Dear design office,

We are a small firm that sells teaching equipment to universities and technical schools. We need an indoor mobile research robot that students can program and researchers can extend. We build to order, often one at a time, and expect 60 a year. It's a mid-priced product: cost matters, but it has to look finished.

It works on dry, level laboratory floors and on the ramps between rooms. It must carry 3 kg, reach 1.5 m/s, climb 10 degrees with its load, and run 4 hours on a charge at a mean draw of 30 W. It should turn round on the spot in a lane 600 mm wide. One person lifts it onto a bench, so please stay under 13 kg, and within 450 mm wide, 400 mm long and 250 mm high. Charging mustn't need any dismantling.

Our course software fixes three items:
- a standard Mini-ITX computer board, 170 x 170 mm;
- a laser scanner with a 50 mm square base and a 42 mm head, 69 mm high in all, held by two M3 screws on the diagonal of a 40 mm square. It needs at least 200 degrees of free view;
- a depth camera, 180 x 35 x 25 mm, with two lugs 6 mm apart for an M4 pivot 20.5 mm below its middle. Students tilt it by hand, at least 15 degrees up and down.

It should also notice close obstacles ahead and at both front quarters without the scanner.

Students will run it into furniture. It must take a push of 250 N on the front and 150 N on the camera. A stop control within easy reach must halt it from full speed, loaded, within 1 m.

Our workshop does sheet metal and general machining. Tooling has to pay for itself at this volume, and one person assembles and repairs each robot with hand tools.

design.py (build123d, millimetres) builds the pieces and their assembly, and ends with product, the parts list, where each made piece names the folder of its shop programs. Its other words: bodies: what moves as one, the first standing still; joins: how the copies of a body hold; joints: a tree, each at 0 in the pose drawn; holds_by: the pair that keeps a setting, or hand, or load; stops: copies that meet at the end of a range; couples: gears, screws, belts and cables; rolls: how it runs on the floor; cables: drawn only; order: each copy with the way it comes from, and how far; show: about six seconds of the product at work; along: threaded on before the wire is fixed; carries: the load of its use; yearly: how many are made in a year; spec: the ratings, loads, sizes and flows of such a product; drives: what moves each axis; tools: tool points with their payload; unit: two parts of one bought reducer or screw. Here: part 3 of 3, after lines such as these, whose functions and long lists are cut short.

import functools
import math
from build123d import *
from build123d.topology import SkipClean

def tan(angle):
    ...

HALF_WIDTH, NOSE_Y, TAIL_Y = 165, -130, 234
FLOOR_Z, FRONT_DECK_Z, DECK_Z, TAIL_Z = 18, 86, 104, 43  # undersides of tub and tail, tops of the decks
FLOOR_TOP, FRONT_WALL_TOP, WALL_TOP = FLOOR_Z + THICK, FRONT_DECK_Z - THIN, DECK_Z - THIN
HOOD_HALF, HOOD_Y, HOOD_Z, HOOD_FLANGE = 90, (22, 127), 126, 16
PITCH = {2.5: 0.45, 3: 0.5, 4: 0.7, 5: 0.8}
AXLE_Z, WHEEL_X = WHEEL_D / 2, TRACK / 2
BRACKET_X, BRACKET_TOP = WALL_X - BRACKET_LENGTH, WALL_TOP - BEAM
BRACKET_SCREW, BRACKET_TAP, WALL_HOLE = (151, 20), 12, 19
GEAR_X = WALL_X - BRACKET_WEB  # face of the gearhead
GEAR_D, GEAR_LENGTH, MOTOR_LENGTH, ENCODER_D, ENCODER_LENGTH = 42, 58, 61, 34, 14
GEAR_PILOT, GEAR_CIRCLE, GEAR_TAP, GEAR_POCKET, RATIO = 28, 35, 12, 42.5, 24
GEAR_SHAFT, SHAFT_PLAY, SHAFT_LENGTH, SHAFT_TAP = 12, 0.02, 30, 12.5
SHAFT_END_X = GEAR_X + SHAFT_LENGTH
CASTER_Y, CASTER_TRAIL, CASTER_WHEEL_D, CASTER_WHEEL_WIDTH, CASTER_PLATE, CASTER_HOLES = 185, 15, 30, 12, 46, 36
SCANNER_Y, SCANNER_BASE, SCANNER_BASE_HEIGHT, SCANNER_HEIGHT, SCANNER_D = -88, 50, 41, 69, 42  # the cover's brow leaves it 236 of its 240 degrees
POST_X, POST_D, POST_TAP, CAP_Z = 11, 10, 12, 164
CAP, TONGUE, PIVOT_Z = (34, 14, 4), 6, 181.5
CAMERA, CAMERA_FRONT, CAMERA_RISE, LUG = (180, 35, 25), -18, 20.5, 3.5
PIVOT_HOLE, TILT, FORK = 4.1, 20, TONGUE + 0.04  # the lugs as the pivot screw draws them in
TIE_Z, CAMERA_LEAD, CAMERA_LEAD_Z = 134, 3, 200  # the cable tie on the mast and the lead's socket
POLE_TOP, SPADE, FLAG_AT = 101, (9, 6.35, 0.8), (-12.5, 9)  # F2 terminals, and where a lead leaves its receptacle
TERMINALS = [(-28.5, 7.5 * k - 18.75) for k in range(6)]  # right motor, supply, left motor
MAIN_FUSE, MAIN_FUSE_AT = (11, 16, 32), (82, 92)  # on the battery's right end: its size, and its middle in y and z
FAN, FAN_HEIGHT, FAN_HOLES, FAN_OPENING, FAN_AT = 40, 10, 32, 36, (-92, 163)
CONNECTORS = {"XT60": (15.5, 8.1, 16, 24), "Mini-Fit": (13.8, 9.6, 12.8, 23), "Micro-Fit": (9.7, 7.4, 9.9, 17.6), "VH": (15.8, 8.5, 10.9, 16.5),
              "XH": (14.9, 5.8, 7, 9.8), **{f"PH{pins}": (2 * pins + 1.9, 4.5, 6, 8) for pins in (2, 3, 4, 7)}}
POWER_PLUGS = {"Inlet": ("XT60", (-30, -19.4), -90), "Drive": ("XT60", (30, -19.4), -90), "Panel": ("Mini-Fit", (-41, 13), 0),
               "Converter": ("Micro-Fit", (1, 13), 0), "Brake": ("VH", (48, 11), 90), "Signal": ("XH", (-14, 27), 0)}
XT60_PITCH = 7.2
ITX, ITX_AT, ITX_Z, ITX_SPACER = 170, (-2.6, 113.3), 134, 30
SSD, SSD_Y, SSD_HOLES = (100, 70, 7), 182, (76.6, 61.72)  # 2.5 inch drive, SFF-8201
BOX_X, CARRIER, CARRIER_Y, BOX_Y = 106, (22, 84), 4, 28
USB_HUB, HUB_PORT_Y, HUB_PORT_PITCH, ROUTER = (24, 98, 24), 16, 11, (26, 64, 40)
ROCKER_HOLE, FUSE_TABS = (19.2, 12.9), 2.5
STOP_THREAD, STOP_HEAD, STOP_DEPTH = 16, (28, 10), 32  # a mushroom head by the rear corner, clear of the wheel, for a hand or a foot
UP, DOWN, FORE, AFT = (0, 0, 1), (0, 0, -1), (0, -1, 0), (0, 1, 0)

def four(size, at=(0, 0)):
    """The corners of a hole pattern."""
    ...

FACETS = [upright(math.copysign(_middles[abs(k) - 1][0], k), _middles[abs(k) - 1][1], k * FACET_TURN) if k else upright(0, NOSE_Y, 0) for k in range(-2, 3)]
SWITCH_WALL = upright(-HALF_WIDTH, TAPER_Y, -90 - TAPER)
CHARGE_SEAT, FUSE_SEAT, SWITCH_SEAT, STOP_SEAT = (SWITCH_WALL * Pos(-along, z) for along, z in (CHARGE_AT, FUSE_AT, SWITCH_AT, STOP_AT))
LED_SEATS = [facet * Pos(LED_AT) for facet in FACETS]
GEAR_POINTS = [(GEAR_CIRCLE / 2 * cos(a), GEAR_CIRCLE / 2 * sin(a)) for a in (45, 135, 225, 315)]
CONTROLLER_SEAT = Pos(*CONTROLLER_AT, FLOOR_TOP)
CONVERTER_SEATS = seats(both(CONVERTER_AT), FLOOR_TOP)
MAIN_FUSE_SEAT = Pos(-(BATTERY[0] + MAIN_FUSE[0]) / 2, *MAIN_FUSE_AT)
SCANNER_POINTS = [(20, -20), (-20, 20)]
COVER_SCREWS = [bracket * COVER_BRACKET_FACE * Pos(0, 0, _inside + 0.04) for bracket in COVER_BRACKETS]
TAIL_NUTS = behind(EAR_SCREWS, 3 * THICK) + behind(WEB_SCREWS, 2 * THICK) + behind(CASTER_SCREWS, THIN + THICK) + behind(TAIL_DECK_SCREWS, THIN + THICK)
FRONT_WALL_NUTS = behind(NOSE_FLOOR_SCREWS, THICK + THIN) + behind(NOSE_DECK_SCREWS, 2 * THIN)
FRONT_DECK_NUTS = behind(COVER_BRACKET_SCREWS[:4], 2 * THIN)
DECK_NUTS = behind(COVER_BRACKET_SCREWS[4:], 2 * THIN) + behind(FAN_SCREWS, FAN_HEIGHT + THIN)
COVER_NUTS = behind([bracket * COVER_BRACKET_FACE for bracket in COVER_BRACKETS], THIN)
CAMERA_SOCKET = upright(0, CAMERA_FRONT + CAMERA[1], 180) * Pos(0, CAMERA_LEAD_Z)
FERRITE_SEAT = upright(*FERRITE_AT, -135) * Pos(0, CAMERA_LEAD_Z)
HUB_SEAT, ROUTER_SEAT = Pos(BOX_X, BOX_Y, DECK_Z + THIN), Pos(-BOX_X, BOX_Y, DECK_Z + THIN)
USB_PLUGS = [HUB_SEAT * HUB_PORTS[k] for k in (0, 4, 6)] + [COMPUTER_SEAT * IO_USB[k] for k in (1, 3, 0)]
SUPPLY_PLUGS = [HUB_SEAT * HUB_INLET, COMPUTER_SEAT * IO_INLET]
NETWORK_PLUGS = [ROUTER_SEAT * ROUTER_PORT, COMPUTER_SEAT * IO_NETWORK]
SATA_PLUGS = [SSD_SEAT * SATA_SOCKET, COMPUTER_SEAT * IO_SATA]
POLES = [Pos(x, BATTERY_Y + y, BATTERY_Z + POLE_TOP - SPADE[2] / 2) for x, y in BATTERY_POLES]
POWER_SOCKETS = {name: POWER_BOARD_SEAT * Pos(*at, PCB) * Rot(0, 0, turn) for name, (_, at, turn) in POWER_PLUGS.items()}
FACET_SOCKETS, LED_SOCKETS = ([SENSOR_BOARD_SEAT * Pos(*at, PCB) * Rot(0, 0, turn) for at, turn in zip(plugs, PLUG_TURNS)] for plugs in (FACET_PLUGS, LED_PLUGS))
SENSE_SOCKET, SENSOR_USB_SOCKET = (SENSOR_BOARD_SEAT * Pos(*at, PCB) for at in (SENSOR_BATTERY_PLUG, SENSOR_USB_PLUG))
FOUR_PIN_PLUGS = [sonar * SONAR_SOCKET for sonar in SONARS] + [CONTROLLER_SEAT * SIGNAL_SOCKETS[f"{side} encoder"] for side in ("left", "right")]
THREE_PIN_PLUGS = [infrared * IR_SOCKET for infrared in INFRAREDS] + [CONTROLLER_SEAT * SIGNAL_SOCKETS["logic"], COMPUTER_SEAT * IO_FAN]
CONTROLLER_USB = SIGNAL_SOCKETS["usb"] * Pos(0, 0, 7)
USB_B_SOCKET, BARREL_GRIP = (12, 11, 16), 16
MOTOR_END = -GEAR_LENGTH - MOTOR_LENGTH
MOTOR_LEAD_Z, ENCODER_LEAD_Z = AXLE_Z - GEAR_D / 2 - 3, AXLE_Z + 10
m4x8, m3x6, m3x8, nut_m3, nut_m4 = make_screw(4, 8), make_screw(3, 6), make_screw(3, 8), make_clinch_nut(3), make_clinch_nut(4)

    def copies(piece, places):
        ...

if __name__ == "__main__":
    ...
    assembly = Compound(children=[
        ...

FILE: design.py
        *copies(nut_m3, FRONT_DECK_NUTS),  # Front deck nut
        *copies(nut_m3, DECK_NUTS),  # Deck nut
        *copies(nut_m4, COVER_NUTS),  # Cover nut
    ])


def each(name, count, first=1):
    """The names of a run of copies."""
    return [f"{name}-{k}" for k in range(first, first + count)]


def made(material, finish, **more):
    return {"material": material, "finish": finish, **more}


def bought(name, finish=None, grams=None, **more):
    return {"bought": name, **({"finish": finish} if finish else {}), **({"grams": grams} if grams else {}), **more}


def thread(d, start, end, male=False, pitch=None):
    return {"male": male, "d": d, "pitch": pitch or PITCH[d], "from": list(start), "to": list(end)}


def way(place, sense=1):
    """The direction of a place's z axis."""
    return [round(sense * v, 5) for v in Plane(place).z_dir]


def put(names, direction, travel=25):
    return {"put": [names] if isinstance(names, str) else list(names), "from": list(direction), "travel": travel}


def along(name, places, first=1, travel=20, sense=1):
    """Steps that bring each copy in along its own axis; neighbours that come the same way share a step."""
    steps = []
    for k, place in enumerate(places, first):
        if steps and steps[-1]["from"] == way(place, sense):
            steps[-1]["put"].append(f"{name}-{k}")
        else:
            steps.append(put(f"{name}-{k}", way(place, sense), travel))
    return steps


def group(name, steps, direction, travel):
    return [{"group": name, "steps": steps}, put("@" + name, direction, travel)]


def fixed(names, host, how="press"):
    return [[name, host, how] for name in names]


def wheel_body(k):
    return [f"{name}-{k}" for name in ("Gearhead shaft", "Shaft key", "Hub", "Hub set screw", "Wheel screw", "Wheel centre", "Tyre")]


def gearmotor_steps(k):
    """One side: the bracket, then the gearmotor, which is lowered in the middle and pushed out through it."""
    out = (3 - 2 * k, 0, 0)
    parts = [f"{name}-{k}" for name in ("Gearhead", "Gearhead shaft", "Motor", "Motor rotor", "Encoder", "Encoder magnet")]
    return [put(f"Motor bracket-{k}", UP, 90), put(each("Foot screw", 2, 2 * k - 1), DOWN),
            {"put": parts, "path": [[-out[0] * (SHAFT_END_X - BRACKET_X + 1), 0, 0], [0, 0, 80]]},
            put(each("Gearhead screw", 4, 4 * k - 3), out), put(f"Shaft key-{k}", (0, out[0], 0), 10)]


def wheel_steps(k):
    out = (3 - 2 * k, 0, 0)
    wheel = [{"put": [f"Wheel centre-{k}"]}, put(f"Tyre-{k}", out, 30), put(f"Hub-{k}", out, 45)]
    return [*group(f"wheel {k}", wheel, out, 40), put(f"Wheel screw-{k}", out), put(f"Hub set screw-{k}", UP, 60)]


def facet_steps(k):
    out, back = way(FACETS[k - 1]), way(FACETS[k - 1], -1)
    pairs = lambda name: each(name, 2, 2 * k - 1) + each(name, 2, 2 * k + 9)
    return [put(f"LED clip-{k}", out, 10), put(f"LED-{k}", back, 15), put(pairs("Sensor screw"), out), put(pairs("Sensor spacer"), back, 16),
            put([f"Sonar-{k}", f"Sonar board-{k}"], back, 18), put([f"Infrared sensor-{k}", *each("Infrared lens", 2, 2 * k - 1)], back, 18), put(pairs("Sensor nut"), back, 8),
            put([f"Four-pin plug-{k}", f"Three-pin plug-{k}"], back, 8)]


TEAL, BRIGHT, STAINLESS, BLACK = "#1fa8a0 paint", "aluminium", "stainless steel", "black plastic"
GEARMOTOR = "brushed DC motor 42 mm, 12 V 41 W, with 24:1 planetary gearbox (12 mm keyed shaft in two 6001 ball bearings) and quadrature Hall encoder"
CASE_FAN = "fan 40 x 40 x 10, 12 V 0.6 W"
CASTER, COMPUTER = "swivel plate castor, 30 mm wheel, 25 kg", "Mini-ITX computer board, low-power x86, 12 V 14 W"
SONAR, INFRARED = "ultrasonic range sensor, 16 mm transducer, 5 V 0.01 W", "infrared distance sensor 0.1 to 0.8 m, rear-entry socket, 5 V 0.15 W"
SCANNER, DEPTH_CAMERA = "laser scanner 240 degrees 4 m, USB 5 V 2.5 W", "depth camera with tilt lugs and a type C socket, USB 5 V 2.5 W"
SHEET = "aluminium 5052-H32"
SWITCH_OUT = way(SWITCH_WALL)
# Pairs of socket and plug: what they are sold as, their colour, and the grams of each
PAIRS = {"Inlet": ("XT60, pins on the board", "yellow plastic", 3.5), "Drive": ("XT60, sleeves on the board", "yellow plastic", 3.5),
         "Panel": ("Mini-Fit Jr, 6 ways", "white plastic", 2.5), "Converter": ("Micro-Fit 3.0, 4 ways", BLACK, 1), "Brake": ("JST VH, 4 ways", "white plastic", 1.5),
         "Signal": ("JST XH, 5 ways", "white plastic", 0.5), "Facet": ("JST PH, 7 ways", "white plastic", 0.4), "Two-pin": ("JST PH, 2 ways", "white plastic", 0.1)}

PIECES = {
    "Tub": made(SHEET, TEAL), "Front wall": made(SHEET, TEAL), "Front deck": made(SHEET, TEAL), "Main deck": made(SHEET, TEAL),
    "Tail": made(SHEET, TEAL), "Battery hood": made(SHEET, TEAL),
    "Cover": made("ABS", "#0c0c0d plastic"),
    "Corner angle": made(SHEET, TEAL), "Cover bracket": made(SHEET, BRIGHT), "Battery bracket": made(SHEET, BRIGHT), "Upper plate": made(SHEET, BRIGHT), "Carrier strip": made(SHEET, BRIGHT),
    "Battery mat": made("rubber NR", "black rubber"), "Battery foam": made("foam", "dark grey foam"),
    "Motor bracket": made("aluminium 6061-T6", BRIGHT, threads=[
        thread(4, (k * BRACKET_SCREW[1], y, BRACKET_SCREW[0] - BRACKET_X), (k * BRACKET_SCREW[1], y + run, BRACKET_SCREW[0] - BRACKET_X))
        for k in (1, -1) for y, run in ((FLOOR_TOP - AXLE_Z, BRACKET_TAP), (BRACKET_TOP - AXLE_Z, -BRACKET_TAP))]),
    "Cross beam": made("aluminium 6061-T6", BRIGHT), "Hub": made("stainless steel 303", STAINLESS),
    "Wheel centre": made("aluminium 6061-T6", BRIGHT), "Tyre": made("rubber NR", "#969694 rubber"),
    "Mast post": made("aluminium 6061-T6", BRIGHT), "Mast cap": made("aluminium 6061-T6", BRIGHT),
    "Sensor board": made("FR4", "green"), "Power board": made("FR4", "green"),
    "Gearhead": bought(GEARMOTOR, "steel", 290, threads=[thread(4, (*p, 0), (*p, -GEAR_TAP)) for p in GEAR_POINTS]),
    "Gearhead shaft": bought(GEARMOTOR, "steel", 120, threads=[thread(5, (0, 0, SHAFT_LENGTH), (0, 0, SHAFT_LENGTH - SHAFT_TAP))]),
    "Motor": bought(GEARMOTOR, "zinc steel", 250), "Motor rotor": bought(GEARMOTOR, "copper", 140),
    "Encoder": bought(GEARMOTOR, BLACK, 15), "Encoder magnet": bought(GEARMOTOR, "dark grey plastic", 8),
    "Shaft key": bought("parallel key DIN 6885 A 4 x 4 x 14", "steel", 1.6, material="steel C45"),
    "Caster plate": bought(CASTER, "zinc steel", 40), "Caster fork": bought(CASTER, "zinc steel", 30), "Caster wheel": bought(CASTER, "grey plastic", 9),
    "Sonar": bought(SONAR, "#77787a plastic", 3), "Sonar board": bought(SONAR, "green plastic", 2),
    "Infrared sensor": bought(INFRARED, "#1c1c1e plastic", 4), "Infrared lens": bought(INFRARED, "#b5b2b0 plastic", 0.1),
    "LED": bought("LED 5", "#8fe07a plastic"), "LED clip": bought("panel clip for a 5 mm lamp", "#1d5c46 plastic", 0.2, material="PA6", flexible=True),

    "Scanner base": bought(SCANNER, BRIGHT, 120, threads=[thread(3, (*p, 0), (*p, 6)) for p in SCANNER_POINTS]), "Scanner head": bought(SCANNER, "#141416 plastic", 40),
    "Camera": bought(DEPTH_CAMERA, "#232625 plastic", 215), "Camera window": bought(DEPTH_CAMERA, "#5c5e5e plastic", 1),
    "Battery": bought("sealed lead-acid battery 12 V 10 Ah at the four-hour rate (12 Ah at the twenty-hour rate), 151 x 98 x 95, 101 over its terminals", "#2b2b2d plastic", 3400, material="ABS"),
    "Flag receptacle": bought("insulated flag receptacle 6.3 mm, crimped on its lead", "yellow plastic", 1.5, material="brass C260"),
    "Main fuse": bought("in-line holder with blade fuse 40 A, 4 mm2 leads", BLACK, 15, material="PA6"),
    "Motor controller": bought("two-channel DC motor controller 12 V 2 x 20 A, with logic supply, stop and encoder inputs, USB, CAN", "#30343c plastic", 100),
    "Converter": bought("DC-DC converter 12 V to 5 V 5 A", BRIGHT, 80), "Computer supply": bought("buck-boost DC-DC converter, 9 to 18 V in, 12 V 3 A out", BRIGHT, 80),
    "Fan": bought(CASE_FAN, BLACK, 11), "Fan rotor": bought(CASE_FAN, BLACK, 4),
    "Grommet": bought("oblong rubber grommet 36 x 30 for 2.5 mm sheet", "black rubber", 1.5, material="rubber EPDM"),
    "Edge strip": bought("self-adhesive rubber edge strip for 2 mm sheet", "black rubber", 2, material="rubber EPDM"), "Main switch": bought("SWITCH rocker", BLACK),
    "Stop button": bought("latching stop button with a 28 mm mushroom head, normally closed, 12 V 3 A, M16", "red plastic", 20,
                          threads=[thread(STOP_THREAD, (0, 0, 0), (0, 0, -12), True, 1)]),
    "Fuse holder": bought("panel fuse holder with 6.3 x 32 fuse 30 A", BLACK, 12, threads=[thread(12, (0, 0, 0), (0, 0, -11), True, 1)]),
    "Charge socket": bought("JACK 5.5x2.1"), "Panel nut": bought("ISO4035 M12x1"), "Stop nut": bought("ISO4035 M16x1"), "Socket nut": bought("ISO4035 M8x1"),
    "Computer": bought(COMPUTER, "#3f8f22 plastic", 190), "Heat sink": bought(COMPUTER, "#77777c paint", 175), "Computer ports": bought(COMPUTER, "steel", 70),
    "Memory": bought(COMPUTER, "#8fae78 plastic", 25), "Computer power socket": bought(COMPUTER, "#c8c8cc plastic", 10),
    "SSD": bought("solid-state drive 2.5 inch SATA, 5 V 1 W", "#85808a paint", 70, threads=[thread(3, (*p, 0), (*p, 4)) for p in four(SSD_HOLES)]),
    "USB hub": bought("powered USB 2.0 hub, seven ports, 5 V 0.5 W", "#2c2c2e plastic", 75), "Router": bought("wireless router 802.11n 300 Mbit/s, 5 V 1.5 W", "#3a3a3c plastic", 55),
    "USB plug": bought("USB type A plug, moulded on its lead", BLACK, 6), "Network plug": bought("RJ45 plug, moulded on its lead", "grey plastic", 4),
    "SATA plug": bought("22-pin SATA plug, moulded on its lead", BLACK, 6), "Supply plug": bought("barrel plug 5.5 x 2.5, moulded on its lead", BLACK, 4),
    "Camera plug": bought("short USB type C plug, moulded on its lead", BLACK, 2), "Mini USB plug": bought("USB mini-B plug, moulded on its lead", BLACK, 3),
    "USB socket": bought("USB type B socket, upright", "steel", 4), "Angled USB plug": bought("angled USB type B plug, moulded on its lead", BLACK, 7),
    **{f"{name} {half}": bought(f"keyed {half} {kind}", finish, grams, material="PA6") for name, (kind, finish, grams) in PAIRS.items() for half in ("socket", "plug")},
    **{f"{name}-pin plug": bought(f"keyed plug JST PH, {ways} ways", "white plastic", 0.2, material="PA6") for name, ways in (("Three", 3), ("Four", 4))},
    "Ferrite": bought("snap-on ferrite for a 3 mm cable", BLACK, 10),
    "Short spacer": bought("round spacer M3 x 8, tapped through", BRIGHT, 0.5, material="aluminium 6061-T6", threads=[thread(3, (0, 0, 0), (0, 0, ITX_Z - HOOD_Z))]),
    "Long spacer": bought("round spacer M3 x 30, tapped through", BRIGHT, 1.7, material="aluminium 6061-T6", threads=[thread(3, (0, 0, 0), (0, 0, ITX_SPACER))]),
    "Stud spacer": bought("round spacer M3 x 30, male and female", BRIGHT, 2.2, material="aluminium 6061-T6",
                          threads=[thread(3, (0, 0, 0), (0, 0, -5), True), thread(3, (0, 0, ITX_SPACER), (0, 0, ITX_SPACER - 8))]),
    "Sensor spacer": bought("plain spacer 2.7 x 4.5 x 8", "white plastic", 0.1, material="PA6"), "Standoff": bought("STANDOFF M3x12"),
    "Disc spring": bought("disc spring DIN 2093 A 8, 8 x 4.2 x 0.4, free height 0.6, 210 N", "blackened steel", 0.1, material="spring steel", flexible=True),
    "Cable tie": bought("releasable cable tie 2.5 x 100", BLACK, 0.3, material="PA6", flexible=True),
    "Pivot screw": bought("ISO4762 M4x22", "blackened steel"), "Pivot washer": bought("ISO7089 M4", "blackened steel"), "Pivot nut": bought("ISO10511 M4", "blackened steel"),
    "Hub set screw": bought("ISO4026 M4x4"), "Wheel screw": bought("ISO7380 M5x20", STAINLESS),
    "Sensor screw": bought("ISO4762 M2.5x16", STAINLESS), "Sensor nut": bought("ISO10511 M2.5"), "Gearhead screw": bought("ISO10642 M4x16", STAINLESS),
    "Floor screw": bought("ISO10642 M4x8", STAINLESS), "Foot screw": bought("ISO10642 M4x12", STAINLESS), "Converter screw": bought("ISO10642 M3x10", STAINLESS),
    # The button heads under the tub stay 15.8 above the ground
    "Battery screw": bought("ISO7380 M4x8", STAINLESS), "Controller screw": bought("ISO7380 M3x10", STAINLESS), "Bracket screw": bought("ISO7380 M4x20", STAINLESS),
    "Unit nut": bought("ISO10511 M3"), "SSD screw": bought("ISO4762 M3x5"), "Cover screw": bought("ISO7380 M4x8", "blackened steel"),
    "Ear screw": bought("ISO4762 M4x10", STAINLESS), "Carrier screw": bought("ISO4762 M3x10", STAINLESS), "Fan screw": bought("ISO4762 M3x16", STAINLESS),
    **{f"{name} screw": bought("ISO4762 M4x8", STAINLESS) for name in ("Nose", "Deck", "Hood", "Tail", "Caster")},
    **{f"{name} screw": bought("ISO4762 M4x12", STAINLESS) for name in ("Beam", "Mast")},
    **{f"{name} screw": bought("ISO4762 M3x6", STAINLESS) for name in ("Board", "Scanner", "Spacer", "Cover bracket")},
    **{f"{name} screw": bought("ISO4762 M3x8", STAINLESS) for name in ("Facet", "Plate")},
    **{f"{name} nut": bought("CLINCH M4") for name in ("Tail", "Front wall", "Riser", "Hood", "Battery", "Cover")},
    **{f"{name} nut": bought("CLINCH M3") for name in ("Front deck", "Deck")},
}
for _name, _piece in PIECES.items():
    if "bought" not in _piece:
        _piece["folder"] = _name.lower().replace(" ", "_")

ORDER = [
    {"put": ["Tub-1"]}, put(each("Corner angle", 2), UP, 70), put(each("Grommet", 2), AFT, 10),
    *(step for k in (1, 2) for step in group(f"battery bracket {k}", [{"put": [f"Battery bracket-{k}"]}, put(each("Battery nut", 2, 2 * k - 1), UP, 5)], UP, 90)),
    put(each("Battery screw", 4), DOWN), put("Battery mat-1", UP, 90),
    *group("tail", [
        {"put": ["Tail-1"]}, *along("Tail nut", TAIL_NUTS[:-2], travel=5), put(each("Standoff", 4), DOWN, 15),
        *({"put": [f"Tail nut-{k}"], "path": [[0, 0, -5], [x, 0, 0], [0, 0, 30]]} for k, x in ((13, -30), (14, 30))),
        put(["Caster plate-1", "Caster fork-1", "Caster wheel-1"], DOWN), put(each("Caster screw", 4), DOWN, 40),
        put(["Main switch-1", "Stop button-1", "Fuse holder-1", "Charge socket-1"], SWITCH_OUT, 45),
        *({"put": [nut], "path": [[-run * v for v in SWITCH_OUT], [0, 0, 60]]} for nut, run in (("Panel nut-1", 38), ("Stop nut-1", 32), ("Socket nut-1", 24))),
        *group("power board", [{"put": ["Power board-1"]}, put([f"{name} socket-1" for name in POWER_PLUGS], UP, 5)], UP, 50), put(each("Board screw", 4, 5), UP)], AFT, 30),
    put(each("Tail screw", 4) + each("Ear screw", 4), FORE),
    put(["Motor controller-1", "Converter-1", "Computer supply-1"], UP, 90), put(each("Controller screw", 4) + each("Converter screw", 4), DOWN), put(each("Unit nut", 8), UP),
    *gearmotor_steps(1), *gearmotor_steps(2),
    put(each("Four-pin plug", 2, 6) + ["Three-pin plug-6", "Mini USB plug-1"], UP, 15),
    *group("nose", [
        {"put": ["Front wall-1"]}, *along("Front wall nut", FRONT_WALL_NUTS, travel=5), *(step for k in range(1, 6) for step in facet_steps(k)),
        put(each("Long spacer", 4, 3), AFT), put(each("Facet screw", 4), FORE),
        *group("sensor board", [{"put": ["Sensor board-1"]}, put(each("Facet socket", 5) + each("Two-pin socket", 6) + ["USB socket-1"], AFT, 5)], AFT, 25),
        put(each("Board screw", 4), AFT), put(each("Facet plug", 5) + each("Two-pin plug", 6) + ["Angled USB plug-1"], AFT, 12)], FORE, 80),
    put(each("Floor screw", 5), DOWN),
    *(step for k in range(1, 7) for step in [{"group": f"cover bracket {k}", "steps": [{"put": [f"Cover bracket-{k}"]}, put(f"Cover nut-{k}", way(COVER_NUTS[k - 1]), 5)]}]),
    *group("front deck", [
        {"put": ["Front deck-1"]}, put(each("Riser nut", 2) + each("Front deck nut", 4), DOWN, 5),
        put(["Scanner base-1", "Scanner head-1"], UP), put(each("Scanner screw", 2), DOWN),
        put("@cover bracket 1", UP), put("@cover bracket 2", UP), put(each("Cover bracket screw", 4), UP)], UP, 40),
    put(each("Nose screw", 5), UP),
    put("Battery-1", UP, 110), put("Main fuse-1", (-1, 0, 0), 10), put(each("Flag receptacle", 2), (-1, 0, 0), 10), put([f"{name} plug-1" for name in POWER_PLUGS], UP, 20),
    # No lead passes through the main deck. Five plugs on top and eight screws free it with all that it carries, and lay open the battery and the gearmotors
    *group("main deck", [
        {"put": ["Main deck-1"]}, put(each("Hood nut", 2) + each("Deck nut", len(DECK_NUTS)), DOWN, 5), put("Edge strip-1", (1, 0, 0), 10),
        put("Cross beam-1", DOWN), put(each("Beam screw", 2, 3), UP), put(["Fan-1", "Fan rotor-1"], UP), put(each("Fan screw", 4), UP),
        put(each("Mast post", 2) + each("Long spacer", 2) + ["SSD-1"], UP), put(each("Mast screw", 2) + each("Spacer screw", 2, 3) + each("SSD screw", 4), DOWN),
        put("SATA plug-1", (1, 0, 0), 7),
        *(put(f"@cover bracket {k}", UP) for k in range(3, 7)), put(each("Cover bracket screw", 8, 5), UP),
        *group("hood", [{"put": ["Battery hood-1"]}, put("Battery foam-1", DOWN), put(each("Short spacer", 2), UP), put(each("Spacer screw", 2), DOWN)], UP, 100),
        put(each("Hood screw", 2) + each("Beam screw", 2), UP), put("Mast cap-1", UP), put(each("Mast screw", 2, 3), UP),
        put(["Computer-1", "Heat sink-1", "Computer ports-1", "Memory-1", "Computer power socket-1"], UP, 70), put(each("Stud spacer", 4), UP),
        put(each("USB plug", 3, 4) + ["Network plug-2"], (-1, 0, 0), 15), put("SATA plug-2", AFT, 10), put("Three-pin plug-7", UP, 10),
        put("Upper plate-1", UP), put(each("Plate screw", 4), UP),
        put(each("Carrier strip", 2), UP, 70), put(each("Carrier screw", 4), UP), put(["USB hub-1", "Router-1"], UP, 70), put("Network plug-1", UP, 15)], UP, 70),
    put(each("Deck screw", 4) + each("Bracket screw", 4), UP),
    put(each("USB plug", 3), UP, 15), *along("Supply plug", SUPPLY_PLUGS, travel=15), {"put": ["Cable tie-1"], "in_place": "tied"},
    # The cover goes over the mast and the free end of the camera's lead, which is plugged in last
    put("Cover-1", UP, 120), *along("Cover screw", COVER_SCREWS), put(["Camera-1", *each("Camera window", 3)], UP),
    *group("pivot screw", [{"put": ["Pivot screw-1"]}, *(put(name, (-1, 0, 0)) for name in ("Disc spring-2", "Disc spring-1", "Pivot washer-1"))], (1, 0, 0), 25),
    put("Pivot nut-1", (-1, 0, 0), 10), put("Camera plug-1", AFT, 8), put("Ferrite-1", UP),
    *wheel_steps(1), *wheel_steps(2),
]

# Cables
BEND_RADIUS = 3.3  # in cable diameters
# Where each lead enters a shared plug, over its own pins. Facet plug: sonar 1 to 4 (5 V, ground, trigger, echo), infrared sensor 5 to 7 (5 V, ground, signal)
SONAR_PINS, INFRARED_PINS = -3, 4
# Panel plug: main switch 5 and 6, stop button 2 and 3, charge socket 4 (plus) and 1
SWITCH_PINS, STOP_PINS, CHARGE_PINS = (2.1, -2.75), (2.1, 2.75), (-4.2, 0)
# By facet, for sonar, infrared sensor and LED: how far behind its plug a lead turns, and how far it then runs across and up
SENSOR_LANES = [((9, -24, -3), (8, -24, 0), (5, -24, -10)), ((7, -24, 2), (8, -24, -18), (5, -24, 1)), ((10, 14, 0), (7, -16, 0), (5, 25, 0)),
                ((10, 22, -4), (10, 29, -8), (6, 14, -6)), ((22, 32, 0), (22, 86, 1), (13, 49, 7))]


def cable(d, colour, *corners, first_body="chassis"):
    """A cable from corner to corner, each rounded."""
    points = [Vector(p) for p in corners]
    ways = [(b - a).normalized() for a, b in zip(points, points[1:])]
    through = [(points[0], ways[0])]
    for corner, before, after in zip(points[1:], ways, ways[1:]):
        half = before.get_angle(after) / 2
        setback = d * max(BEND_RADIUS * tan(half), 1.5)
        middle = corner + (after - before).normalized() * setback * tan(half / 2), (before + after).normalized()
        through += [(corner - before * setback, before), *[middle] * (half > 25), (corner + after * setback, after)]
    through.append((points[-1], ways[-1]))
    return {"d": d, "finish": f"{colour} rubber",
            "through": [["chassis" if k else first_body, [round(v, 2) for v in p], [round(v, 3) for v in w]] for k, (p, w) in enumerate(through)]}


def leaving(place, start, end, x=0, y=0):
    """The first two corners of a cable that leaves along a place's z axis."""
    return [(place * Pos(x, y, z)).position for z in (start, end)]


def from_plug(kind, place, run, x=0, y=0):
    """Out of the top of a keyed plug, and run further."""
    top = CONNECTORS[kind][3]
    return leaving(place, top, top + run, x, y)


def from_power_board(name, z, x=0, y=0):
    """Up from a plug of the power board, x along it and y across, to the height z."""
    kind, place = POWER_PLUGS[name][0], POWER_SOCKETS[name]
    return leaving(place, CONNECTORS[kind][3], z - place.position.Z, x, y)


def from_terminal(k, z):
    """Up from a screw terminal of the motor controller to the height z."""
    return leaving(CONTROLLER_SEAT * Pos(TERMINALS[k]), 13, z - FLOOR_TOP)


def from_battery(k, run):
    """From the crimp of a flag receptacle."""
    crimp = (POLES[k] * Pos(FLAG_AT[0], 0)).position
    return [crimp, crimp + (0, run, 0)]


def from_converter(k, x, y):
    """From the rear end of a converter, which takes the supply, or from its front end."""
    at = CONVERTER_SEATS[k].position + (x, 0, 10)
    return [at + (0, math.copysign(28, y - at.Y), 0), Vector(at.X, y, at.Z)]


def through_window(x, z, front=112, rear=142):
    """Forward through the tub's rear wall."""
    return [(x, rear, z), (x, front, z)]


def to_hub(k, x):
    """Along the deck beside the hub, up, and down into a plug."""
    end, top = leaving(USB_PLUGS[k], 18, 31)
    return [(x, -24, 112), (x, top.Y, 112), (x, top.Y, top.Z), top, end]


def sensor_cables(k):
    """Sonar, infrared sensor and LED of one facet, each in a lane of its own behind the board. Those of the middle facet go over its top."""
    row, (sonar, infrared, lamp) = (-1 if k < 2 else 1), SENSOR_LANES[k]
    leads = [("grey", 2, from_plug("PH4", FOUR_PIN_PLUGS[k], 7), from_plug("PH7", FACET_SOCKETS[k], sonar[0], SONAR_PINS), *sonar[1:]),
             ("white", 2, from_plug("PH3", THREE_PIN_PLUGS[k], 7), from_plug("PH7", FACET_SOCKETS[k], infrared[0], INFRARED_PINS), *infrared[1:]),
             *((colour, 1.1, leaving(LED_SEATS[k], -10, -17 - pole, 1.2 * pole), from_plug("PH2", LED_SOCKETS[k], lamp[0] + pole, row * pole), lamp[1] + pole, lamp[2] + pole)
               for colour, pole in (("red", row), ("black", -row)))]  # the LED's anode is on pin 2
    cables = []
    for colour, d, start, (end, behind_plug), across, up in leads:
        over = [Vector(across, y, FRONT_WALL_TOP - 2.2) for y in (start[1].Y, behind_plug.Y)]
        cables.append(cable(d, colour, *start, *(over if k == 2 else [behind_plug + (across, 0, up)]), behind_plug, end))
    return cables


def motor_cable(side, y, colour, terminal, turn_x, approach_x):
    """From a motor's lead block toward the middle, and forward to its terminal."""
    end, above = from_terminal(terminal, 43)
    return cable(2.6, colour, (side * (GEAR_X + MOTOR_END + 2), y, MOTOR_LEAD_Z), (turn_x, y, MOTOR_LEAD_Z), (approach_x, above.Y, above.Z), above, end)


def brake_cable(side, *corners):
    """From the other end of a motor's lead block, and aft to the power board."""
    return cable(3.6, "black", (side * (GEAR_X + MOTOR_END + 12), 0, MOTOR_LEAD_Z), (side * 108, 0, MOTOR_LEAD_Z), (side * 108, 76, 50), *corners)


def encoder_cable(side, plug):
    end, above = from_plug("PH4", plug, 26)
    return cable(3, "grey", (side * (GEAR_X + MOTOR_END - ENCODER_LENGTH), 0, ENCODER_LEAD_Z), (side * 13, 0, ENCODER_LEAD_Z), (side * 13, above.Y, 66), above, end)


def fan_lead(colour, pole):
    """From the computer's fan socket over its rear edge, and down to the fan."""
    end, above = from_plug("PH3", THREE_PIN_PLUGS[6], 7, pole)
    return cable(1.2, colour, end, above, (above.X, 206, above.Z), (pole - 82, 206, 109), (pole - 82, FAN_AT[1] + FAN / 2, 109))


FUSE_IN, FUSE_OUT = (leaving(MAIN_FUSE_SEAT, side * MAIN_FUSE[2] / 2, side * (MAIN_FUSE[2] / 2 + run)) for side, run in ((1, 16), (-1, 20)))
CABLES = [
    # Battery, main fuse and power board; from there through the panel fuse to the controller
    cable(3.6, "red", *from_battery(0, 12.5), FUSE_IN[1], FUSE_IN[0]),
    cable(3.6, "red", *FUSE_OUT, *through_window(-93, 72)[::-1], (-50, 156, 93), *from_power_board("Inlet", 93, XT60_PITCH / 2)[::-1]),
    cable(3.6, "black", *from_battery(1, 16), (-83, 114, 110), (-83, 104, 90), *through_window(-94, 86, 120)[::-1], (-60, 169, 94), *from_power_board("Inlet", 94, -XT60_PITCH / 2)[::-1]),
    cable(3.6, "red", *from_power_board("Drive", 93, XT60_PITCH / 2), (10, 142, 93), (-50, 142, 60), *leaving(FUSE_SEAT, -39, -56, y=-FUSE_TABS)[::-1]),
    cable(3.6, "red", *leaving(FUSE_SEAT, -39, -48, y=FUSE_TABS), (-99, 112, 70), (-99, 76, 30), (-99, -50, 30), (0, -50, 52), *from_terminal(3, 52)[::-1]),
    cable(3.6, "black", *from_power_board("Drive", 98, -XT60_PITCH / 2), (10, 150, 98), (-70, 141, 97), *through_window(-103.5, 89), (-103.5, 68, 30), (-103.5, -58, 30), (0, -58, 52),
          *from_terminal(2, 52)[::-1]),
    # Motors, their brake leads and encoders; the controller's logic supply and stop input
    *(motor_cable(*lead) for lead in ((1, -2.5, "red", 5, 26, 26), (1, 2.5, "black", 4, 21, 21), (-1, -2.5, "red", 0, -26, 5), (-1, 2.5, "black", 1, -21, 10))),
    brake_cable(1, *through_window(108, 78)[::-1], (84, 192, 86), *from_power_board("Brake", 86, -4)[::-1]),
    brake_cable(-1, *through_window(-108, 76)[::-1], (-60, 182, 84), (24, 182, 83), *from_power_board("Brake", 87, 4)[::-1]),
    encoder_cable(1, FOUR_PIN_PLUGS[5]), encoder_cable(-1, FOUR_PIN_PLUGS[6]),
    cable(2.6, "yellow", *from_power_board("Signal", 94, -2.5), (70, 206, 94), *through_window(96, 87.5, -14), (112, -45, 70), *from_plug("PH3", THREE_PIN_PLUGS[5], 32)[::-1]),
    # Main switch, stop button, charge socket, battery voltage
    cable(4, "black", *leaving(SWITCH_SEAT, -17.1, -30), (-50, 178, 94), *from_power_board("Panel", 94, *SWITCH_PINS)[::-1]),
    cable(2.6, "yellow", *leaving(STOP_SEAT, -STOP_DEPTH, -42), (-66, 206, 90), *from_power_board("Panel", 90, *STOP_PINS)[::-1]),
    cable(3.6, "black", *leaving(CHARGE_SEAT, -13, -26), (-104, 166, 92), (-84, 194, 96), *from_power_board("Panel", 96, *CHARGE_PINS)[::-1]),
    cable(2.4, "blue", *from_power_board("Signal", 80, 3.75), (-24, 186, 78), (-70, 182, 72), *through_window(-113, 84), (-113, 60, 56), (-113, 30, 30), (-113, -64, 26), (-10, -66, 28),
          *from_plug("PH2", SENSE_SOCKET, 16)[::-1]),
    # The two converters; what they give comes up through the nose's windows, to the hub and the computer
    cable(3.6, "black", *from_power_board("Converter", 90, 2.2), (70, 156, 82), *through_window(118, 84, 117), *from_converter(0, -14, 117)[::-1]),
    cable(3.6, "black", *from_power_board("Converter", 90, -2.2), (-20, 180, 90), (-60, 176, 78), *through_window(-118, 72, 117), *from_converter(1, 14, 117)[::-1]),
    cable(3, "black", *from_converter(0, -6, -34), (118, -84, 60), (94, -82, 76), (94, -82, 110), (146, -24, 114), *leaving(SUPPLY_PLUGS[0], BARREL_GRIP, 28)[::-1]),
    cable(3.6, "black", *from_converter(1, 10, -30), (-90, -64, 66), (-90, -68, 110), (-142, -24, 114), (-142, 120, 120), *leaving(SUPPLY_PLUGS[1], BARREL_GRIP, 30)[::-1]),
    # USB of scanner, controller, sensor board, hub, router and camera; the camera's loop lets it tilt
    cable(3.5, "black", (-SCANNER_BASE / 2 - 8, SCANNER_Y + 14, 100), (-48, SCANNER_Y + 14, 100), (-44, -40, 112), (20, -18, 112), (130, -10, 116), *to_hub(0, 130)[1:]),
    cable(3.5, "black", *leaving(CONTROLLER_SEAT * CONTROLLER_USB, 14, 24), (86, -68, 78), (86, -68, 108), *to_hub(1, 138)),
    cable(3.5, "black", *leaving(SENSOR_USB_SOCKET * Pos(0, 0, USB_B_SOCKET[2] + 6) * Rot(0, -90, 0), 14, 28), (60, -66, 108), *to_hub(2, 134)),
    cable(3.5, "black", (BOX_X - 6, BOX_Y + USB_HUB[1], 112), (BOX_X - 6, 139, 112), (60, 137, 118), (-90, 137, 120), (-121, 137, 124), *leaving(USB_PLUGS[4], 18, 31)[::-1]),
    cable(3, "black", *leaving(ROUTER_SEAT * Pos(0, 51.5, ROUTER[2]), 8, 18), (-122, 100, 164), *leaving(USB_PLUGS[5], 18, 29)[::-1]),
    cable(CAMERA_LEAD, "black", *leaving(CAMERA_SOCKET, 9, 22), (FERRITE_SEAT * Pos(0, 0, 21)).position, (-42, 50, 198), (-9, 27, 193), (-9, 15, 172), (-9, 15, 159),
          (-POST_X, 6.6, TIE_Z + 12), (-POST_X, 6.6, TIE_Z - 12), (-128, 12, 122),
          (-132, 100, 146), *leaving(USB_PLUGS[3], 18, 38)[::-1], first_body="camera"),
    # Ethernet, the SSD's lead, the fan, the range sensors
    cable(3.8, "grey", *leaving(NETWORK_PLUGS[0], 14, 26), (-100, 80, 178), (-116, 140, 170), *leaving(NETWORK_PLUGS[1], 14, 36)[::-1]),
    cable(3.2, "red", *leaving(SATA_PLUGS[0], 14, 32), (88, 200, 114), (64, 216, 130), *leaving(SATA_PLUGS[1], 14, 26)[::-1]),
    fan_lead("red", 1), fan_lead("black", -1),
    *(lead for k in range(5) for lead in sensor_cables(k))]

product = {
    "name": "Indoor mobile research robot",
    "yearly": 60,
    "pieces": PIECES,
    "bodies": {
        "chassis": ["Tub-1"], "left wheel": wheel_body(1), "right wheel": wheel_body(2),
        "left rotor": ["Motor rotor-1", "Encoder magnet-1"], "right rotor": ["Motor rotor-2", "Encoder magnet-2"],
        "caster fork": ["Caster fork-1"], "caster wheel": ["Caster wheel-1"], "fan": ["Fan rotor-1"],
        "camera": ["Camera-1", *each("Camera window", 3), "Camera plug-1", "Pivot screw-1", "Pivot washer-1", "Pivot nut-1", *each("Disc spring", 2)]},
    "joins": [
        *fixed(each("Corner angle", 2), "Tub-1", "weld"),
        *fixed(each("Tail nut", len(TAIL_NUTS)) + each("Standoff", 4), "Tail-1"), *fixed(each("Front wall nut", len(FRONT_WALL_NUTS)), "Front wall-1"),
        *fixed(each("Riser nut", 2) + each("Front deck nut", 4), "Front deck-1"), *fixed(each("Hood nut", 2) + each("Deck nut", len(DECK_NUTS)), "Main deck-1"),
        *(join for k in (1, 2) for join in [
            *fixed(each("Battery nut", 2, 2 * k - 1), f"Battery bracket-{k}"),
            [f"Shaft key-{k}", f"Gearhead shaft-{k}", "press"],
            [f"Hub-{k}", f"Wheel centre-{k}", "press"], [f"Tyre-{k}", f"Wheel centre-{k}", "overmould"]]),
        *([f"Cover nut-{k}", f"Cover bracket-{k}", "press"] for k in range(1, 7)),
        *fixed(each("LED clip", 5), "Front wall-1", "snap"), *([f"LED-{k}", f"LED clip-{k}", "press"] for k in range(1, 6)),
        ["Main switch-1", "Tail-1", "snap"], *fixed(each("Grommet", 2), "Tub-1", "snap"),
        ["Cable tie-1", "Mast post-2", "tie"],
        *fixed(["Computer ports-1", "Memory-1", "Computer power socket-1"], "Computer-1", "solder"), ["Heat sink-1", "Computer-1", "glue"],
        *fixed(each("Facet socket", 5) + each("Two-pin socket", 6) + ["USB socket-1"], "Sensor board-1", "solder"),
        *fixed([f"{name} socket-1" for name in POWER_PLUGS], "Power board-1", "solder"),
        # Mat, foam and edge strip are self-adhesive; hub, router and main fuse stand on double-sided tape
        ["Battery mat-1", "Tub-1", "glue"], ["Battery foam-1", "Battery hood-1", "glue"], ["Edge strip-1", "Main deck-1", "glue"], ["Main fuse-1", "Battery-1", "glue"],
        ["USB hub-1", "Carrier strip-1", "glue"], ["Router-1", "Carrier strip-2", "glue"],
        ["SATA plug-1", "SSD-1", "press"], ["SATA plug-2", "Computer power socket-1", "press"], *fixed(each("Flag receptacle", 2), "Battery-1"),
        *([f"{name} plug-{k}", f"{name} socket-{k}", "press"] for name in PAIRS for k in range(1, {"Facet": 5, "Two-pin": 6}.get(name, 1) + 1)),
        *([f"{name}-pin plug-{k}", f"{host}-{k}", "press"] for name, host in (("Four", "Sonar board"), ("Three", "Infrared sensor")) for k in range(1, 6)),
        *fixed(each("Four-pin plug", 2, 6) + ["Three-pin plug-6", "Mini USB plug-1"], "Motor controller-1"), ["Three-pin plug-7", "Computer-1", "press"],
        ["Angled USB plug-1", "USB socket-1", "press"], ["Camera plug-1", "Camera-1", "press"], ["Network plug-1", "Router-1", "press"],
        *fixed(each("USB plug", 3) + ["Supply plug-1"], "USB hub-1"), *fixed(each("USB plug", 3, 4) + ["Network plug-2", "Supply plug-2"], "Computer ports-1")],
    "joints": [
        *({"name": f"{side} {part}", "type": "hinge", "on": "chassis", "moves": f"{side} {part}", "at": [sign * x, 0, AXLE_Z], "axis": [1, 0, 0]}
          for part, x in (("wheel", WHEEL_X), ("rotor", GEAR_X - GEAR_LENGTH)) for side, sign in (("left", 1), ("right", -1))),
        {"name": "caster swivel", "type": "hinge", "on": "chassis", "moves": "caster fork", "at": [0, CASTER_Y, TAIL_Z - 7], "axis": [0, 0, 1]},
        {"name": "caster wheel", "type": "hinge", "on": "caster fork", "moves": "caster wheel", "at": [0, CASTER_Y + CASTER_TRAIL, CASTER_WHEEL_D / 2], "axis": [1, 0, 0]},
        {"name": "fan", "type": "hinge", "on": "chassis", "moves": "fan", "at": [*FAN_AT, DECK_Z + FAN_HEIGHT / 2], "axis": [0, 0, 1]},
        {"name": "camera tilt", "type": "hinge", "on": "chassis", "moves": "camera", "at": [0, 0, PIVOT_Z], "axis": [1, 0, 0], "range": [-TILT, TILT],
         "holds_by": ["Camera-1", "Mast cap-1"]}],
    "stops": [{"joint": "camera tilt", "at": end, "between": ["Camera-1", "Mast cap-1"]} for end in (-TILT, TILT)],
    "couples": [{"follows": f"{side} rotor", "drive": f"{side} wheel", "ratio": RATIO, "between": [f"Motor rotor-{k}", f"Gearhead shaft-{k}"], "unit": True}
                for k, side in ((1, "left"), (2, "right"))],
    # 0.069 N m at 5700 rpm, through 24:1 at 70%, gives 1.16 N m, and 2.8 at the controller's limit of 12 A; it holds the speed to 1.5 m/s.
    # Climbing 10 degrees with the payload asks 0.86 N m, and 1.15 while speeding up at 0.5 m/s2. The nose's 18 mm let a ramp begin with 7 degrees.
    # Nothing stands ahead of the axle, and 69 N at the tyres would lift the caster. The controller keeps to 52 N: it gives 7 A at most in backing,
    # and 4.5 A in braking, where the gearhead's friction adds to the motor's torque
    "drives": [{"joint": f"{side} wheel", "by": [f"Motor-{k}", f"Motor rotor-{k}"], "rated": 1.1, "peak": 2.6, "speed": 1375, "brake": False}
               for k, side in ((1, "left"), (2, "right"))],
    "rolls": {"along": [0, -1, 0], "wheels": [["left wheel", "Tyre-1"], ["right wheel", "Tyre-2"], ["caster wheel", "Caster wheel-1"]]},
    "tools": [{"on": "Cover-1", "at": [0, 100, 198], "payload_kg": 3}],
    "carries": [{"on": ["Cover-1"], "newtons": 30}],
    # Rails
    #   VBAT  12 V, 28 A peak: battery, 40 A main fuse 30 mm from its pole, power board J1 (4 mm2). The charge socket feeds it at J3, through a diode and a 3 A fuse.
    #   VMOT  12 V, 24 A peak: VBAT through relay K1, J2 and the 30 A panel fuse to the controller (4 mm2). An overload of the drives leaves the computer running.
    #   RAIL  10.9 to 14.4 V, 3 A: VBAT through a 5 A fuse, the main switch (J3) and a cut-off at 10.9 V. It feeds both converters (J4), the relays and the controller's logic (J6).
    #   +12V  3 A, regulated: the computer supply, to the computer. That feeds camera, router, SSD and fan, 20 W with itself.
    #   +5V   5 A: the converter, to the USB hub. Scanner and sensor board draw 0.5 A each from it.
    #   The board's fuses reset themselves.
    # Loads and signals; the leads of battery, fuses, controller supply, motors, fan and LEDs are single cores, all others have two or more
    #   Left and right motor: the controller's channels 1 and 2, 12 A peak each, by 1.5 mm2 leads. Left and right encoder: its encoder inputs, by four cores.
    #   Stop button (J3): it drops K1, which cuts both drives, and K2, which closes each motor over 1 ohm (J5); J6 tells the controller, which goes on counting.
    #     Switching off does the same. With its payload the robot then stops from 1.5 m/s in 0.6 m. There is no holding brake: down 10 degrees it creeps at up to 0.5 m/s.
    #     The controller also stops when the computer has been silent for 0.5 s.
    #   Fan: the computer's fan socket. It draws air from the slots in the floor over the computer, and blows it out through the tail: the air stays 7 K over the room's.
    #   Sonars (four cores) and infrared sensors (three cores): sensor board J1 to J5; LEDs: its D1 to D5; battery voltage: power board J6 to its J7.
    #   Scanner, controller and sensor board: USB to the hub. Hub and camera: USB to the computer. Router: Ethernet, and USB for its supply. SSD: one lead for SATA and supply.
    "cables": CABLES,
    "order": ORDER,
    "show": [{"move": {"camera tilt": 15}, "seconds": 0.8}, {"move": {"roll": 400}, "seconds": 2}, {"move": {"camera tilt": -15}, "seconds": 1},
             {"move": {"caster swivel": 180}, "seconds": 0.6}, {"move": {"roll": 0, "camera tilt": 0}, "seconds": 2}],
    "spec": {"size": [409, 364, 215], "grams": 11500, "volts": 12, "watts": 30, "run_hours": 4,
             "loads": [{"on": "Camera-1", "newtons": 150, "way": AFT, "at": [0, CAMERA_FRONT, PIVOT_Z + CAMERA_RISE]},  # more than this moves the robot
                       {"on": "Front wall-1", "newtons": 250, "way": AFT, "at": [0, NOSE_Y, 50]},
                       {"joint": "left wheel", "newton_metres": 2.8}]},
}
